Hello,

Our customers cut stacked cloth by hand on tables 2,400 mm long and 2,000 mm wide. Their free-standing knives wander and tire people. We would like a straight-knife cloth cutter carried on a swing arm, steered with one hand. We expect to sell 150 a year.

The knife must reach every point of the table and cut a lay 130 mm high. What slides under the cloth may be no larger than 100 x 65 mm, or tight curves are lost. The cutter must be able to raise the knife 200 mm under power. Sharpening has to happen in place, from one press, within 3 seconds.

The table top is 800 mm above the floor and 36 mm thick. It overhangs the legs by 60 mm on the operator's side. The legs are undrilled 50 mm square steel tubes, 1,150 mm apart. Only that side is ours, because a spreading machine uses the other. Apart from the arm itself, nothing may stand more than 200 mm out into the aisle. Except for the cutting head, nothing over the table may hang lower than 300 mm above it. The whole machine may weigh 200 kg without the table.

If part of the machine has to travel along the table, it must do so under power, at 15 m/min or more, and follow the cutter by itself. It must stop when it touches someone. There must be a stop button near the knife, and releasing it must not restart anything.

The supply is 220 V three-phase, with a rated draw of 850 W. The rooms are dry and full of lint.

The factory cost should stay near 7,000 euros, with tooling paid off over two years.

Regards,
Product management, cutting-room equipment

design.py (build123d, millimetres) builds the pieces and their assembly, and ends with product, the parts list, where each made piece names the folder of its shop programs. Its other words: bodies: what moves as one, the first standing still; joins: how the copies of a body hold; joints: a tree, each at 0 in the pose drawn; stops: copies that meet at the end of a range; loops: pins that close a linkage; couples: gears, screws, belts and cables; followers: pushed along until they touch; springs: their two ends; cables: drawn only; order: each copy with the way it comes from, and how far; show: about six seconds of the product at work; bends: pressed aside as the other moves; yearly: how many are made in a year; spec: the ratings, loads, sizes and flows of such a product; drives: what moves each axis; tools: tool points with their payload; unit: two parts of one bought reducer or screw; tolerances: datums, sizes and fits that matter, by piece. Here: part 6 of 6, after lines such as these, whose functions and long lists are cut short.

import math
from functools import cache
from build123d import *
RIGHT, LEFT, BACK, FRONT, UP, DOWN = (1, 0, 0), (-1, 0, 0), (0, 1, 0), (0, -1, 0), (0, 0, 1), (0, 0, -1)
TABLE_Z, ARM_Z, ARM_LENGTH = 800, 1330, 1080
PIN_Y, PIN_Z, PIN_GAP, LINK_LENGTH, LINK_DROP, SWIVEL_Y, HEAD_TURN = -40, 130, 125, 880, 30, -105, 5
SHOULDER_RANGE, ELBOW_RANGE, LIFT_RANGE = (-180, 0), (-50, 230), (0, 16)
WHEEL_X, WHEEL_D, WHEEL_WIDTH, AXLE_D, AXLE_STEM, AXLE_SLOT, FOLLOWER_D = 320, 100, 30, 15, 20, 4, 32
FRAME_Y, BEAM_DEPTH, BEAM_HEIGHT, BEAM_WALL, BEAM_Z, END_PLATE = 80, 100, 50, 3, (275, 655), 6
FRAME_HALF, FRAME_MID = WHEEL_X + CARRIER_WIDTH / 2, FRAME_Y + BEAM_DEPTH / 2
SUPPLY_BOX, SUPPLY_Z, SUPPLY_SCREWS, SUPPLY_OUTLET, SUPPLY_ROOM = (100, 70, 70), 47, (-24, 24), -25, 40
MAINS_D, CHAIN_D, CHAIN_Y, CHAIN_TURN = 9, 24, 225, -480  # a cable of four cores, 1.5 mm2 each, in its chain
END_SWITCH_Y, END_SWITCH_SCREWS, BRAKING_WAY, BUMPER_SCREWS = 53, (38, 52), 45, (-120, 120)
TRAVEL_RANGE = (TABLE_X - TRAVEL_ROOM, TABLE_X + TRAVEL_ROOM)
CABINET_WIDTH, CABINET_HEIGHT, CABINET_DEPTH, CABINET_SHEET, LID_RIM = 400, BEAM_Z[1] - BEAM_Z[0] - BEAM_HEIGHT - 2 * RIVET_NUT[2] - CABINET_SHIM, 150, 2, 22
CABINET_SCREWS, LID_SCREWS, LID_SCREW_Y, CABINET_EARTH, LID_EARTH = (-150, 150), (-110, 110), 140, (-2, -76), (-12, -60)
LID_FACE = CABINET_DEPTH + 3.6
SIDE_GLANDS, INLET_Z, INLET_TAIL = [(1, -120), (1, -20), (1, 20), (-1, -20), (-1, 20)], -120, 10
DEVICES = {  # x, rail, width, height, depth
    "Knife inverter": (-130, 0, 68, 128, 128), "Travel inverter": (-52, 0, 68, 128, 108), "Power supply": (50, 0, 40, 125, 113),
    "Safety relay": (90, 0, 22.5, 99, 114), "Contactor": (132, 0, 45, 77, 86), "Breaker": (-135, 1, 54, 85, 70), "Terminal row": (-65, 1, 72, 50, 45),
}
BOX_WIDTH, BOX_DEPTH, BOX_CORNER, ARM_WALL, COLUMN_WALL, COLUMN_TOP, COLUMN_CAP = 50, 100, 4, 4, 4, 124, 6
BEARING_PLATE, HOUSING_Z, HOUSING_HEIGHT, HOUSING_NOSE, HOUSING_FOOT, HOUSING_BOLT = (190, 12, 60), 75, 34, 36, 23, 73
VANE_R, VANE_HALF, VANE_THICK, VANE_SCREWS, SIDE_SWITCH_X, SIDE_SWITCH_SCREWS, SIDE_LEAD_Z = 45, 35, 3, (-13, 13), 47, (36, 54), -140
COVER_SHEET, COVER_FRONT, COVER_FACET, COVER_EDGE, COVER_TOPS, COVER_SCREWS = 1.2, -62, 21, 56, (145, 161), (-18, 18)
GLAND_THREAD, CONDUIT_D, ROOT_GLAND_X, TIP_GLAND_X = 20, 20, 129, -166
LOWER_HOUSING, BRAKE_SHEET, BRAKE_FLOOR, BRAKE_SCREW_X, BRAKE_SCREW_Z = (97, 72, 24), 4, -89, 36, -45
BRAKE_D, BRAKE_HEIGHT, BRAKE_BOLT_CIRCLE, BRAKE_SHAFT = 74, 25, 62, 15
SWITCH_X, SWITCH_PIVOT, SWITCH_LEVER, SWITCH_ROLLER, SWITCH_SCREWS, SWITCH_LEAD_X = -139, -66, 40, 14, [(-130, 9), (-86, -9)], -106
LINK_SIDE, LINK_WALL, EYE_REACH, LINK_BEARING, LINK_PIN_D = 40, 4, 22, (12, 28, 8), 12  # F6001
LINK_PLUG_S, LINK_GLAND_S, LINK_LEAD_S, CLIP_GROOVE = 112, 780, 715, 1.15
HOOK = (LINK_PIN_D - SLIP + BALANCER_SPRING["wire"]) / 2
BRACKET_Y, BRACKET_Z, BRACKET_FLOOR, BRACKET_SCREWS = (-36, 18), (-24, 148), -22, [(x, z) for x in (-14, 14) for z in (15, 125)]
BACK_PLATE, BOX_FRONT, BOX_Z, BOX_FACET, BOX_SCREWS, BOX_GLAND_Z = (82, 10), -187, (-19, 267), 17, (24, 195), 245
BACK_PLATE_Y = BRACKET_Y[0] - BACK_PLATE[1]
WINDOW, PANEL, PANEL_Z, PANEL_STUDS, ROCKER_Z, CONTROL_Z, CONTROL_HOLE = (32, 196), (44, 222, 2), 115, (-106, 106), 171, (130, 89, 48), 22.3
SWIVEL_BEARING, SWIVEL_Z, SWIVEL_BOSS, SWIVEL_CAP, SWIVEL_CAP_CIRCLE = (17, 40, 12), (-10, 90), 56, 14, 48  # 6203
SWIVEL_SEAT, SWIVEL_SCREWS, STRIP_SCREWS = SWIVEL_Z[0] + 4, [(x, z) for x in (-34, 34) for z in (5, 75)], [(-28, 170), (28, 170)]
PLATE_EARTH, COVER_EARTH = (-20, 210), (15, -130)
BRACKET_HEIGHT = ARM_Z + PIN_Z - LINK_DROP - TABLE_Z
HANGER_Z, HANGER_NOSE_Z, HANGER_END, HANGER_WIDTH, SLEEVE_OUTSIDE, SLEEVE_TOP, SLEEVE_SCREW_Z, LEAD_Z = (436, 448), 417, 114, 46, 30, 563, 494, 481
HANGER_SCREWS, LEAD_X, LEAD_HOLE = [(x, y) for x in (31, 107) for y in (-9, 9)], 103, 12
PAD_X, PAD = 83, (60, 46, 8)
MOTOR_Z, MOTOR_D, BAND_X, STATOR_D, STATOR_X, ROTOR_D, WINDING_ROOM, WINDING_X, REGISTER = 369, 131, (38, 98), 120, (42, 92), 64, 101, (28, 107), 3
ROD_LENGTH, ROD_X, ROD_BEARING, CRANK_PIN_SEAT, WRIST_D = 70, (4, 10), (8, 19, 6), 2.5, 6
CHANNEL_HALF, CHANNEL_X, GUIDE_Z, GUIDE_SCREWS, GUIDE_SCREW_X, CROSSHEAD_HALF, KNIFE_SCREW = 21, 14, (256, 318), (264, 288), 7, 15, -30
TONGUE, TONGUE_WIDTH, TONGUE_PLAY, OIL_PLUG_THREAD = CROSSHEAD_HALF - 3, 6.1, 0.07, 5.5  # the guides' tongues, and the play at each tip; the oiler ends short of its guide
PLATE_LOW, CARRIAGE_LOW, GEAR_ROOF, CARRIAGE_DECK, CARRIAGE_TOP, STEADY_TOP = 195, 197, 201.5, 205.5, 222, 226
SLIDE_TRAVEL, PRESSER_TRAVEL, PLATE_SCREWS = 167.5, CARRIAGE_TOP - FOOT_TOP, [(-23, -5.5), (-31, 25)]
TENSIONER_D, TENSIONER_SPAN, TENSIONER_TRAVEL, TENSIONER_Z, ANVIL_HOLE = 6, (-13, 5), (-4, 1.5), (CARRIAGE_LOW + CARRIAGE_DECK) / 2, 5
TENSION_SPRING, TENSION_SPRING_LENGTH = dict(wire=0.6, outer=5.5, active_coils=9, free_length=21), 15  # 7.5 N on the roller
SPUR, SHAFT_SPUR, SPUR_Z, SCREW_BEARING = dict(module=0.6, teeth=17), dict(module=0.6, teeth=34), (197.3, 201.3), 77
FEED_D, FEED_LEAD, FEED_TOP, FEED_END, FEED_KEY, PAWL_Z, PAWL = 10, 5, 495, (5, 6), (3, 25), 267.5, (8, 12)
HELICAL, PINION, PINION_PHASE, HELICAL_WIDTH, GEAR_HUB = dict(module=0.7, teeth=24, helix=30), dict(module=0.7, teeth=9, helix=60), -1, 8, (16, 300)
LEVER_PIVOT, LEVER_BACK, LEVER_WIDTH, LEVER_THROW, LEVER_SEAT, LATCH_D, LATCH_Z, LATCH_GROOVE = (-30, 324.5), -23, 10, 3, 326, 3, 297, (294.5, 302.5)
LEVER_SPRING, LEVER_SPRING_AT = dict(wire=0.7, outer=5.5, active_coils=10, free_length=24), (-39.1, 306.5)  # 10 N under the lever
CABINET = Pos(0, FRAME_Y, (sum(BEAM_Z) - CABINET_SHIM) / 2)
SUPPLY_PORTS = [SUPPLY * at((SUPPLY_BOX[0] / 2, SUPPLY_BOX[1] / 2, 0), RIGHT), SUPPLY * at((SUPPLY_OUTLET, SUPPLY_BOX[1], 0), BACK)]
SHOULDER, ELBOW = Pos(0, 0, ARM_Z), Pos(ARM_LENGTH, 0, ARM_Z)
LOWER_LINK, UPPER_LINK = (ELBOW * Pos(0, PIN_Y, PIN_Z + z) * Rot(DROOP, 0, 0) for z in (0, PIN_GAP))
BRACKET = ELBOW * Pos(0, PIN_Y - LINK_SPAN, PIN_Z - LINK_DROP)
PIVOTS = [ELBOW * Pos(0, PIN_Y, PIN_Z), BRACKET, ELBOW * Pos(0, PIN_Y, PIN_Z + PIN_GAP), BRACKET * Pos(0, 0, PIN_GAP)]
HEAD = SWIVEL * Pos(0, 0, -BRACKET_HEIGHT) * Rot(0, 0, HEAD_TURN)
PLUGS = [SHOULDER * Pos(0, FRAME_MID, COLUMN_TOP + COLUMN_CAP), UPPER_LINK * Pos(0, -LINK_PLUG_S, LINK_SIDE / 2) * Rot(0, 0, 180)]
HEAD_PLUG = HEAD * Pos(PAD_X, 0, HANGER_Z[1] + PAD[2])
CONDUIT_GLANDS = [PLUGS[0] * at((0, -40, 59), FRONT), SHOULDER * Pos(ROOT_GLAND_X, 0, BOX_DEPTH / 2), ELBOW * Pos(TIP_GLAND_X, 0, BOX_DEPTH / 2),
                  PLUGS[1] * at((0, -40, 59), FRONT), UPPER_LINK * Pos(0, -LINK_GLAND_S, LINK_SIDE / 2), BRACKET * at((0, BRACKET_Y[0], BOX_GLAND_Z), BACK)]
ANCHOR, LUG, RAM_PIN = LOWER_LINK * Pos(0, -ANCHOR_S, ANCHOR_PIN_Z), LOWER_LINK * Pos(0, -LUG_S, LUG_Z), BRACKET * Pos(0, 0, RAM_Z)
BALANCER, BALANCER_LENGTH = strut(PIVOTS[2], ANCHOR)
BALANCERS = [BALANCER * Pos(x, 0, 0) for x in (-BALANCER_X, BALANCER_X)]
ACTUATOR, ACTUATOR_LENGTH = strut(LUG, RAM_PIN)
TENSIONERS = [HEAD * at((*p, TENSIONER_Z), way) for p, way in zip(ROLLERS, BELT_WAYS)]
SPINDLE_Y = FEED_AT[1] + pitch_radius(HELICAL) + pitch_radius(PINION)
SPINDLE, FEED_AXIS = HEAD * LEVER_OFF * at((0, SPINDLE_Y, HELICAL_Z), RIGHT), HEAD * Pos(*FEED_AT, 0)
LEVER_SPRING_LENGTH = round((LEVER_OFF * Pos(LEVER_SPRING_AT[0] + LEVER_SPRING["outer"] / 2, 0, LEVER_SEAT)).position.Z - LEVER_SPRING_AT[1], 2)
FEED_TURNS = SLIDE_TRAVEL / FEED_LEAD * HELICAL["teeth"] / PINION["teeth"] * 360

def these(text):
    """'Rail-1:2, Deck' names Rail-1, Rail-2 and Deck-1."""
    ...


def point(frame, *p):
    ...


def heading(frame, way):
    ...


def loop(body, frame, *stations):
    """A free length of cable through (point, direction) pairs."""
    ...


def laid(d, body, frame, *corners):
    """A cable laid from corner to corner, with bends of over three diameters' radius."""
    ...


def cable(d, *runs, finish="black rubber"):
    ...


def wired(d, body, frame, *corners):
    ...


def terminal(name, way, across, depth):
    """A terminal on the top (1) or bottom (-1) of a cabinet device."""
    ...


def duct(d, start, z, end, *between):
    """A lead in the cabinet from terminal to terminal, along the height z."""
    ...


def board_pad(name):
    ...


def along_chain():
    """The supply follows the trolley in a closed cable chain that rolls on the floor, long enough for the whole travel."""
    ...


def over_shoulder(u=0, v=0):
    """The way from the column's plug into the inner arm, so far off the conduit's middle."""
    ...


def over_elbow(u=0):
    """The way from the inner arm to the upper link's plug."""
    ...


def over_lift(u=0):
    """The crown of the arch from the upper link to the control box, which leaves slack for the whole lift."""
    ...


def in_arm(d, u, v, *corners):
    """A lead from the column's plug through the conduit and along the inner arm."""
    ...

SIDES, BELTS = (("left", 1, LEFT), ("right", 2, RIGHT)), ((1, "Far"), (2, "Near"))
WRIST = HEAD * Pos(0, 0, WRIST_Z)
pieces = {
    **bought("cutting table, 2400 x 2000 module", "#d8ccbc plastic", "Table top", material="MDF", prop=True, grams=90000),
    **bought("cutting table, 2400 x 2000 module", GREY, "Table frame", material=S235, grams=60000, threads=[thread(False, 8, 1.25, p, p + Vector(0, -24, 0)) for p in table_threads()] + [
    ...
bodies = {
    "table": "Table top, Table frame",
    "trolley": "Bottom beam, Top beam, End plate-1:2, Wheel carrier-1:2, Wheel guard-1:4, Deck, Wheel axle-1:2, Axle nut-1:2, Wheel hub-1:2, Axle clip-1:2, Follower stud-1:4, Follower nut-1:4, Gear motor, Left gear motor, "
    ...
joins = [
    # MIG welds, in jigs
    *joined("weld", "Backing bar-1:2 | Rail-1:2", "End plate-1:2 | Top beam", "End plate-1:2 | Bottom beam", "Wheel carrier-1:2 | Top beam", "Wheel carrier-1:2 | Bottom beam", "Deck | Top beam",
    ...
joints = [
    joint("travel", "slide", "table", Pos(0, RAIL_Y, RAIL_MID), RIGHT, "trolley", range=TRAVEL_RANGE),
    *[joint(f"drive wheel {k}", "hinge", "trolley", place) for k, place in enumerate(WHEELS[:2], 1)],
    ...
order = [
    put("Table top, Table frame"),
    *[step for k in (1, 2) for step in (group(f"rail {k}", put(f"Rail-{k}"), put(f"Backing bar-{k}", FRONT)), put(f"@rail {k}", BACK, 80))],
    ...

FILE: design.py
# Supply rails
#   220 V three-phase, 5 A: Mains inlet > isolator in the Supply box > cable chain > Breaker (10 A) > Contactor (9 A) > both inverters; Breaker > Power supply.
#   24 V, 6.5 A, from the Power supply, behind the Relay board's 5 A slow fuse: FUSED feeds the Safety relay, which feeds the Contactor's coil and gives back SAFE.
#   SAFE feeds the lift actuator (3 A), the elbow brake (0.5 A) and every command switch, and so every relay's coil. Only 24 V reaches the panel's controls.
#   Earth runs from the Terminal row to the studs of cabinet and lid, and in every mains cable: to both gear motors, the three plugs' housings (column, upper link, head),
#   the screws in inner arm and back plate, the control cover's stud and, by the slip ring's fourth way, the Stator.
# Loads and inputs
#   Knife motor, 2.6 A, peak 4: Knife inverter (4.2 A) > Terminal row > trunk > two 25-pole plugs (10 A) > Terminal strip (finger-safe) > Slip ring (10 A) > motor plug > Stator.
#   Travel motors, 0.75 A each, peak 1.2, and their brakes: Travel inverter (2.5 A) and its brake relay > motor cable > Gear motor > link cable > Left gear motor.
#   Lift actuator: relays K1 (up) and K2 (down), 10 A > trunk > lead in the upper link. The Joystick works them; the actuator has its own end switches.
#   Elbow brake, applied by its springs: relay K3 > trunk > lead in the inner arm > Brake plug. The Selector (reset, park, hand, follow) frees it in hand and follow.
#   Travel: relays K4 (left) and K5 (right) > the End switch of that direction > the Travel inverter's two run inputs. The Joystick works them.
#   Follow: Selector > the Rocker's on contact > the elbow's Limit switch, shut while the arms are within 45 degrees of straight > both Side switches > K4 or K5. The head then
#   lies within 22 degrees of the inner arm's line, and a Side switch is on only with that arm over 25 degrees to its side: so the trolley only ever runs toward the head,
#   which bends the elbow or squares the arm and stops it. With the arms folded, or pointing across the table, it stands.
#   Rocker: the knife's start, by the control cable, relay K6 and the board's lead to the Knife inverter's run input. The motor's fan is on its shaft.
#   Stop button (trunk > Terminal row > stop lead) and both Bumpers: normally closed, in series on the Safety relay. It drops SAFE at once, so all relays fall, the inverters
#   brake knife and trolley and the elbow brake closes; a second later it drops the Contactor. Freeing button or bumper starts nothing: the relay resets only on a pulse, given
#   by turning the Selector past park against its spring with the Rocker off, so the machine always wakes parked.
LEAD_D, PAIR_D, PAIR_X, TRUNK_D, EARTH = 4, 6.5, (-3.4, 3.4), 12, "#9ab820 plastic"
MOUTH, GLAND_Y, WALL_X, STRIP_FACE = BOX_DEPTH / 2 + 27, CABINET_DEPTH / 2, CABINET_WIDTH / 2, BACK_PLATE_Y - 18
ARM_TIP, STRIP_Z, ROW_SIDE = ARM_LENGTH + TIP_GLAND_X, STRIP_SCREWS[0][1], DEVICES["Terminal row"][0] + DEVICES["Terminal row"][2] / 2

cables = [
    wired(6, "table", SUPPLY_PORTS[0], (0, 0, -INLET_TAIL), (0, 0, -SUPPLY_ROOM)),
    cable(CHAIN_D, along_chain()),
    cable(MAINS_D, loop("table", SUPPLY_PORTS[1], ((0, 0, -SUPPLY_ROOM), UP)), along_chain(),
          laid(MAINS_D, "trolley", CABINET, (-WALL_X, GLAND_Y, INLET_Z), (-170, GLAND_Y, INLET_Z), (-170, GLAND_Y, -22), (-135, 25, -22), terminal("Breaker", 1, 0, 25))),
    duct(5, terminal("Breaker", -1, 0, 32), -155, terminal("Contactor", -1, 0, 32), (14, 32, -155), (14, 32, -32)),
    duct(LEAD_D, terminal("Breaker", -1, 15, 12), -152, terminal("Power supply", -1, -6, 12), (8, 12, -152), (8, 12, -22)),
    duct(5, terminal("Contactor", 1, -8, 30), 145, terminal("Knife inverter", 1, 0, 30)),
    duct(5, terminal("Contactor", 1, 8, 15), 145, terminal("Travel inverter", 1, 0, 15)),
    duct(3, terminal("Safety relay", 1, 0, 52), 125, terminal("Contactor", 1, -12, 52)),
    duct(5, terminal("Knife inverter", -1, 5, 18), -32, terminal("Terminal row", 1, -25, 18)),
    duct(LEAD_D, terminal("Terminal row", 1, 10, 12), -46, terminal("Safety relay", -1, -6, 30), (-20, 12, -46), (-20, 30, -14)),  # stop and reset
    *[wired(LEAD_D, "trolley", CABINET, start, (*start[:2], z), (x + dx, start[1], z), (x + dx, y, z)) for x, y, z in [board_pad("inverter")] for start, dx in (
        (terminal("Travel inverter", -1, 12, 62), 0), (terminal("Knife inverter", -1, 20, 86), 10))],
    *[wired(LEAD_D, "trolley", CABINET, start, (*start[:2], start[2] - 14), (x, start[1], z + 16), (x, start[1], z), (x, y, z)) for start, (x, y, z) in (
        (terminal("Power supply", -1, 8, 48), board_pad("supply")), (terminal("Safety relay", -1, 5, 48), board_pad("safety")))],
    *[wired(5, "trolley", CABINET, (x, y, z), (x, depth, z), (-5, depth, -142), (end[0], end[1], -142), end) for (x, y, z), depth, end in (
        (board_pad("arm"), 44, terminal("Terminal row", -1, 22, 22)), (board_pad("commands"), 56, terminal("Terminal row", -1, 0, 22)))],
    wired(8, "trolley", CABINET, terminal("Travel inverter", -1, -10, 70), (-62, 70, -120), (100, GLAND_Y, -120), (262, GLAND_Y, -120), (262, 130, -120), (262, 114, -300), (WHEEL_X - 110, 114, -300)),
    wired(8, "trolley", CABINET, (WHEEL_X - 190, 114, -300), (190 - WHEEL_X, 114, -300)),
    *[cable(2.8, laid(2.8, "trolley", SHOULDER, (side * SIDE_SWITCH_X, 45, -HOUSING_Z - HOUSING_HEIGHT - 12), (side * SIDE_SWITCH_X, 45, SIDE_LEAD_Z), (side * 1.5, 55, SIDE_LEAD_Z), (side * 1.5, 105, SIDE_LEAD_Z),
                      (side * 1.5, FRAME_MID - 7.6, -250), (side * 1.5, FRAME_MID - 7.6, CABINET.position.Z - ARM_Z + 120)),
            laid(2.8, "trolley", CABINET, (side * 1.5, BEAM_DEPTH / 2 - 7.6, 100), (side * 1.5, 38, -10), (-48 + side * 1.5, 12, -30), terminal("Terminal row", 1, 17 + side * 1.5, 12))) for side in (-1, 1)],
    *[wired(LEAD_D, "trolley", CABINET, (side * (WHEEL_X + END_SWITCH_SCREWS[0] - 6), END_SWITCH_Y - FRAME_Y, 230), (side * 300, END_SWITCH_Y - FRAME_Y, 230), (side * 245, -14, 230), (side * 245, -14, 20), (side * 245, GLAND_Y, 20),
            (side * 176, GLAND_Y, 20), *inside) for side, inside in (
        (1, [(176, 90, -53), (board_pad("end switch")[0], 60, -53), board_pad("end switch")]), (-1, [(-176, 105, -40), (-76, 105, -40), (-76, 25, -40), terminal("Terminal row", 1, -11, 25)]))],
    *[wired(LEAD_D, "trolley", CABINET, (side * (FRAME_HALF + END_PLATE), BEAM_DEPTH / 2, 0), (side * 320, BEAM_DEPTH / 2, 0), (side * 260, GLAND_Y, -20), (side * 170, GLAND_Y, -20),
            (90 + side * 5, 78, -20), terminal("Safety relay", -1, side * 5, 78)) for side in (-1, 1)],
    wired(TRUNK_D, "trolley", CABINET, terminal("Terminal row", 1, 28, 25), (-37, 25, -50), (0, BEAM_DEPTH / 2, -14), (0, BEAM_DEPTH / 2, PLUGS[0].position.Z - CABINET.position.Z)),
    cable(CONDUIT_D, over_shoulder()[1:]),
    cable(CONDUIT_D, over_elbow()[:-1]),
    *[cable(PAIR_D, in_arm(PAIR_D, u, 0, (ROOT_GLAND_X, u, 10), (ARM_TIP, u, 10), (ARM_TIP, u, MOUTH)), over_elbow(u)[1:]) for u in PAIR_X],
    cable(3, in_arm(3, -1.6, -5.2, (ROOT_GLAND_X - 5.2, -1.6, ARM_WALL + 0.5 - BOX_DEPTH / 2)), finish=EARTH),
    cable(3, in_arm(3, 1.6, -5.2, (ROOT_GLAND_X - 5.2, 1.6, -10), (ARM_LENGTH + SWITCH_LEAD_X, 0, -10), (ARM_LENGTH + SWITCH_LEAD_X, 0, BOX_DEPTH / 2))),
    cable(3.5, in_arm(3.5, 0, 4.6, (ROOT_GLAND_X + 4.6, 0, 25), (300, 14, 25), (600, 14, -25), (ARM_TIP, 0, -25), (ARM_TIP, 0, -BOX_DEPTH / 2 - 44))),
    cable(LEAD_D, loop("inner arm", ELBOW, ((TIP_GLAND_X, 0, -BOX_DEPTH / 2 - 44), DOWN), ((-112, 0, -143), RIGHT), ((-BRAKE_D / 2, 0, BRAKE_FLOOR - 16), (1, 0, 0.7)))),
    cable(LEAD_D, laid(LEAD_D, "upper link", UPPER_LINK, (0, -LINK_PLUG_S - 5.5, LINK_SIDE / 2), (0, -LINK_PLUG_S - 5.5, 4), (0, -LINK_LEAD_S, 4), (0, -LINK_LEAD_S, -36), (-3, -660, -40)),
          loop("actuator", ACTUATOR, ((-9, 19, -20), (0, -0.3, 1)), ((-9, 14.5, 14), UP))),
    cable(CONDUIT_D, loop("upper link", CONDUIT_GLANDS[4], ((0, 0, 27), UP)), over_lift(), loop("end bracket", CONDUIT_GLANDS[5], ((0, 0, 27), DOWN))),
    *[cable(PAIR_D, laid(PAIR_D, "upper link", UPPER_LINK, (x, -LINK_PLUG_S, LINK_SIDE / 2), (x, -LINK_PLUG_S, -8), (x, -LINK_GLAND_S, -8), (x, -LINK_GLAND_S, LINK_SIDE / 2 + 27)), over_lift(x),
            laid(PAIR_D, "end bracket", BRACKET, (x, BRACKET_Y[0] + 27, BOX_GLAND_Z), (x, -88, BOX_GLAND_Z), (3.35 * x, -88, STRIP_Z), (3.35 * x, STRIP_FACE, STRIP_Z))) for x in PAIR_X],
    wired(6, "end bracket", BRACKET, (3.8, STRIP_FACE, STRIP_Z), (3.8, SWIVEL_Y, STRIP_Z), (3.8, SWIVEL_Y, SWIVEL_Z[1] + SWIVEL_CAP + 44)),
    wired(3, "end bracket", BRACKET, (-3.8, STRIP_FACE, STRIP_Z), (-3.8, BOX_FRONT + COVER_SHEET + 24, ROCKER_Z)),
    *[wired(3, "end bracket", BRACKET, (side * 19, STRIP_FACE, STRIP_Z + dz), (side * 19, -90, STRIP_Z + dz), (side * 26, y, STRIP_Z + dz), (side * 26, y, z), (side * 11, y, z))
      for z, side, y, dz in zip(CONTROL_Z, (1, -1, -1), (-150, -148, -156), (0, -4, 4))],
    cable(5, laid(5, "head", HEAD, (-1.8, 0, BRACKET_HEIGHT + SWIVEL_Z[1] + SWIVEL_CAP - 16), (-1.8, 0, LEAD_Z - 2.2), (14.5, 0, LEAD_Z - 2.2)), loop("head", HEAD_PLUG, ((-52, 0, 37), (0.15, 0, 1)), ((-36, 0, 51), RIGHT), ((-17, 0, 51), RIGHT))),
    wired(5, "head", HEAD, (LEAD_X, 0, HANGER_Z[1] + PAD[2]), (LEAD_X, 0, MOTOR_Z + 47)),
    *[cable(3, laid(3, body, frame, *corners), finish=EARTH) for body, frame, corners in (  # earth leads
        ("trolley", CABINET, [(ROW_SIDE, 28, CABINET_EARTH[1]), (CABINET_EARTH[0], 28, CABINET_EARTH[1]), (CABINET_EARTH[0], 10, CABINET_EARTH[1])]),
        ("trolley", CABINET, [(ROW_SIDE, 30, -95), (LID_EARTH[0], 30, -95), (LID_EARTH[0], 95, -95), (LID_EARTH[0], 110, LID_EARTH[1]), (LID_EARTH[0], LID_FACE - 10, LID_EARTH[1])]),
        ("end bracket", BRACKET, [(PLATE_EARTH[0], BACK_PLATE_Y - 2.5, STRIP_Z + 11), (PLATE_EARTH[0], BACK_PLATE_Y - 2.5, PLATE_EARTH[1] - 4)]),
        ("end bracket", BRACKET, [(COVER_EARTH[0], BACK_PLATE_Y - 4, STRIP_Z + 11), (COVER_EARTH[0], BACK_PLATE_Y - 4, 222), (*COVER_EARTH, 222), (*COVER_EARTH, BOX_Z[1] - 10)]))],
]

product = {
    "name": "Swing-arm straight-knife cloth cutter",
    "yearly": 150,
    "pieces": pieces,
    "bodies": {name: these(text) for name, text in bodies.items()},
    "joins": joins,
    "joints": joints,
    "stops": [{"joint": name, "at": value, "between": these(pair)} for name, value, pair in (
        ("travel", TRAVEL_RANGE[0], "Wheel carrier-2, Buffer-2"), ("travel", TRAVEL_RANGE[1], "Wheel carrier-1, Buffer-1"),
        ("shoulder", SHOULDER_RANGE[0], "Shoulder pin, Buffer-6"), ("shoulder", SHOULDER_RANGE[1], "Shoulder pin, Buffer-5"),
        ("elbow", ELBOW_RANGE[0], "Stop arm, Lower housing"), ("elbow", ELBOW_RANGE[1], "Stop arm, Lower housing"),
        ("presser", 0, "Presser foot, Base plate"), ("presser", PRESSER_TRAVEL, "Presser foot, Leg steady"),
        ("sharpener lever", 0, "Latch pin, Guide rod"), ("sharpener lever", LEVER_THROW, "Friction wheel, Crank"),
        *[(f"tensioner {k}", value, pair) for k, name in BELTS for value, pair in ((TENSIONER_TRAVEL[0], f"Roller pin-{k}, Carriage"), (0, f"Belt roller-{k}, {name} belt"))])],
    # The ram's pin lies at the end of its slot, as it does while the ram carries the head
    "loops": [{"between": pair, "at": point(frame), "axis": heading(frame, way)} for pair, frame, way in (
        (["upper link", "end bracket"], PIVOTS[3], RIGHT), (["ram", "end bracket"], RAM_PIN, RIGHT), (["rod", "knife"], WRIST * Pos(GUIDE_SCREW_X, 0, 0), RIGHT),
        (["feed screw", "carriage"], FEED_AXIS * Pos(0, 0, GEAR_ROOF + 2), UP),
        *[([f"{side} sleeve", "lower link"], frame * Pos(0, 0, BALANCER_LENGTH), RIGHT) for (side, _, _), frame in zip(SIDES, BALANCERS)])],
    "couples": [
        *[{"follows": f"{name.lower()} {k}", "drive": "travel", "between": these(f"{name}-{k}, Rail-{rail}"), "friction": True} for name, rail in (("Drive wheel", 2), ("Wheel", 1)) for k in (1, 2)],
        {"follows": "helical gear", "drive": "sharpen", "ratio": -PINION["teeth"] / HELICAL["teeth"], "between": these("Helical gear, Helical pinion")},
        {"follows": "feed screw", "drive": "helical gear", "ratio": FEED_LEAD / 360, "between": these("Feed screw, Feed pawl"), "unit": True},
        {"follows": "near pulley", "drive": "helical gear", "ratio": -SHAFT_SPUR["teeth"] / SPUR["teeth"], "between": these("Pulley gear-2, Shaft gear")},
        {"follows": "far pulley", "drive": "near pulley", "ratio": -1, "between": these("Pulley gear-1:2")},
        *[{"follows": f"roller {k}", "drive": f"{name.lower()} pulley", "between": these(f"Belt roller-{k}, {name} pulley"), "belt": f"{name} belt-1"} for k, name in BELTS],
    ],
    "followers": [{"joint": "switch lever", "between": these("Switch lever, Elbow cam"), "toward": 1}],
    "bends": [these(f"{name} {piece}, Knife") for _, name in BELTS for piece in ("belt", "shoe")],
    "springs": [*[{"copy": f"Balancer spring-{k}", "from": ["post", point(frame, 0, 0, -HOOK)], "to": ["lower link", point(frame, 0, 0, BALANCER_LENGTH + HOOK)]}
                  for (_, k, _), frame in zip(SIDES, BALANCERS)],
                {"copy": "Lever spring-1", **{end: [body, point(HEAD, LEVER_SPRING_AT[0], SPINDLE_Y, LEVER_SPRING_AT[1] + z)] for end, body, z in (("from", "head", 0), ("to", "sharpener lever", LEVER_SPRING_LENGTH))}},
                *[{"copy": f"Tension spring-{k}", "from": ["carriage", point(place, 0, 0, TENSIONER_SPAN[0] - TENSION_SPRING_LENGTH)], "to": [f"tensioner {k}", point(place, 0, 0, TENSIONER_SPAN[0])]}
                  for k, place in enumerate(TENSIONERS, 1)]],
    "drives": [
        {"joint": "travel", "by": these("Gear motor, Gear motor shaft"), "rated": 450, "peak": 700, "speed": 365, "brake": True},  # two motors, each 0.82 N m x 20 x 0.7 on a radius of 50
        {"joint": "lift", "by": these("Actuator gearbox, Actuator rod"), "rated": 290, "peak": 360, "speed": 3.3, "brake": True},  # 3500 N on a lever of 84
        {"joint": "crank", "by": these("Stator, Rotor"), "rated": 1.9, "peak": 4.5, "speed": 2800 * 6},
    ],
    "tools": [{"on": "Standard-1", "at": point(HEAD, 0, 0, 90), "payload_kg": 0}],  # the head is the only payload
    "tolerances": {  # the faces that set the crosshead's play are finished and gauged to 0.03
        "Crosshead guide": {"datums": [[0, CHANNEL_HALF, 15]], "features": [{"at": [0, TONGUE, 15], "place": 0.03}]},
        "Crosshead": {"features": [{"at": at, "place": 0.03} for side, x in zip((-1, 1), ROD_X) for at in ([GUIDE_SCREW_X, side * (TONGUE - TONGUE_PLAY), -15], [x + side * 0.1, TONGUE + 1, -15])]},
        "Head frame": {"features": [{"at": [GUIDE_SCREW_X, side * CHANNEL_HALF, GUIDE_SCREWS[1] + 10], "place": 0.03} for side in (-1, 1)]},
    },
    "cables": cables,
    "order": order,
    "show": [
        {"move": {"sharpener lever": LEVER_THROW, "crank": 360}, "seconds": 0.3, "steady": True},
        {"move": {"sharpen": FEED_TURNS, "crank": 1800}, "seconds": 1.1, "steady": True},
        {"move": {"sharpen": 0, "crank": 3240}, "seconds": 1.1, "steady": True},
        {"move": {"sharpener lever": 0, "lift": 12, "presser": 40}, "seconds": 1},
        {"move": {"shoulder": -45, "elbow": 25, "travel": 300, "swivel": 60}, "seconds": 1.2},
        {"move": {"lift": 0}, "seconds": 0.8},
        {"move": {"shoulder": -58, "elbow": 60, "swivel": 130, "travel": 450, "crank": 5040}, "seconds": 1.2, "steady": True},
        {"move": {"shoulder": -35, "elbow": -20, "swivel": -20, "travel": 250, "crank": 6840}, "seconds": 1.2, "steady": True},
    ],
    "spec": {"grams": 217000, "volts": 220, "watts": 850},
}
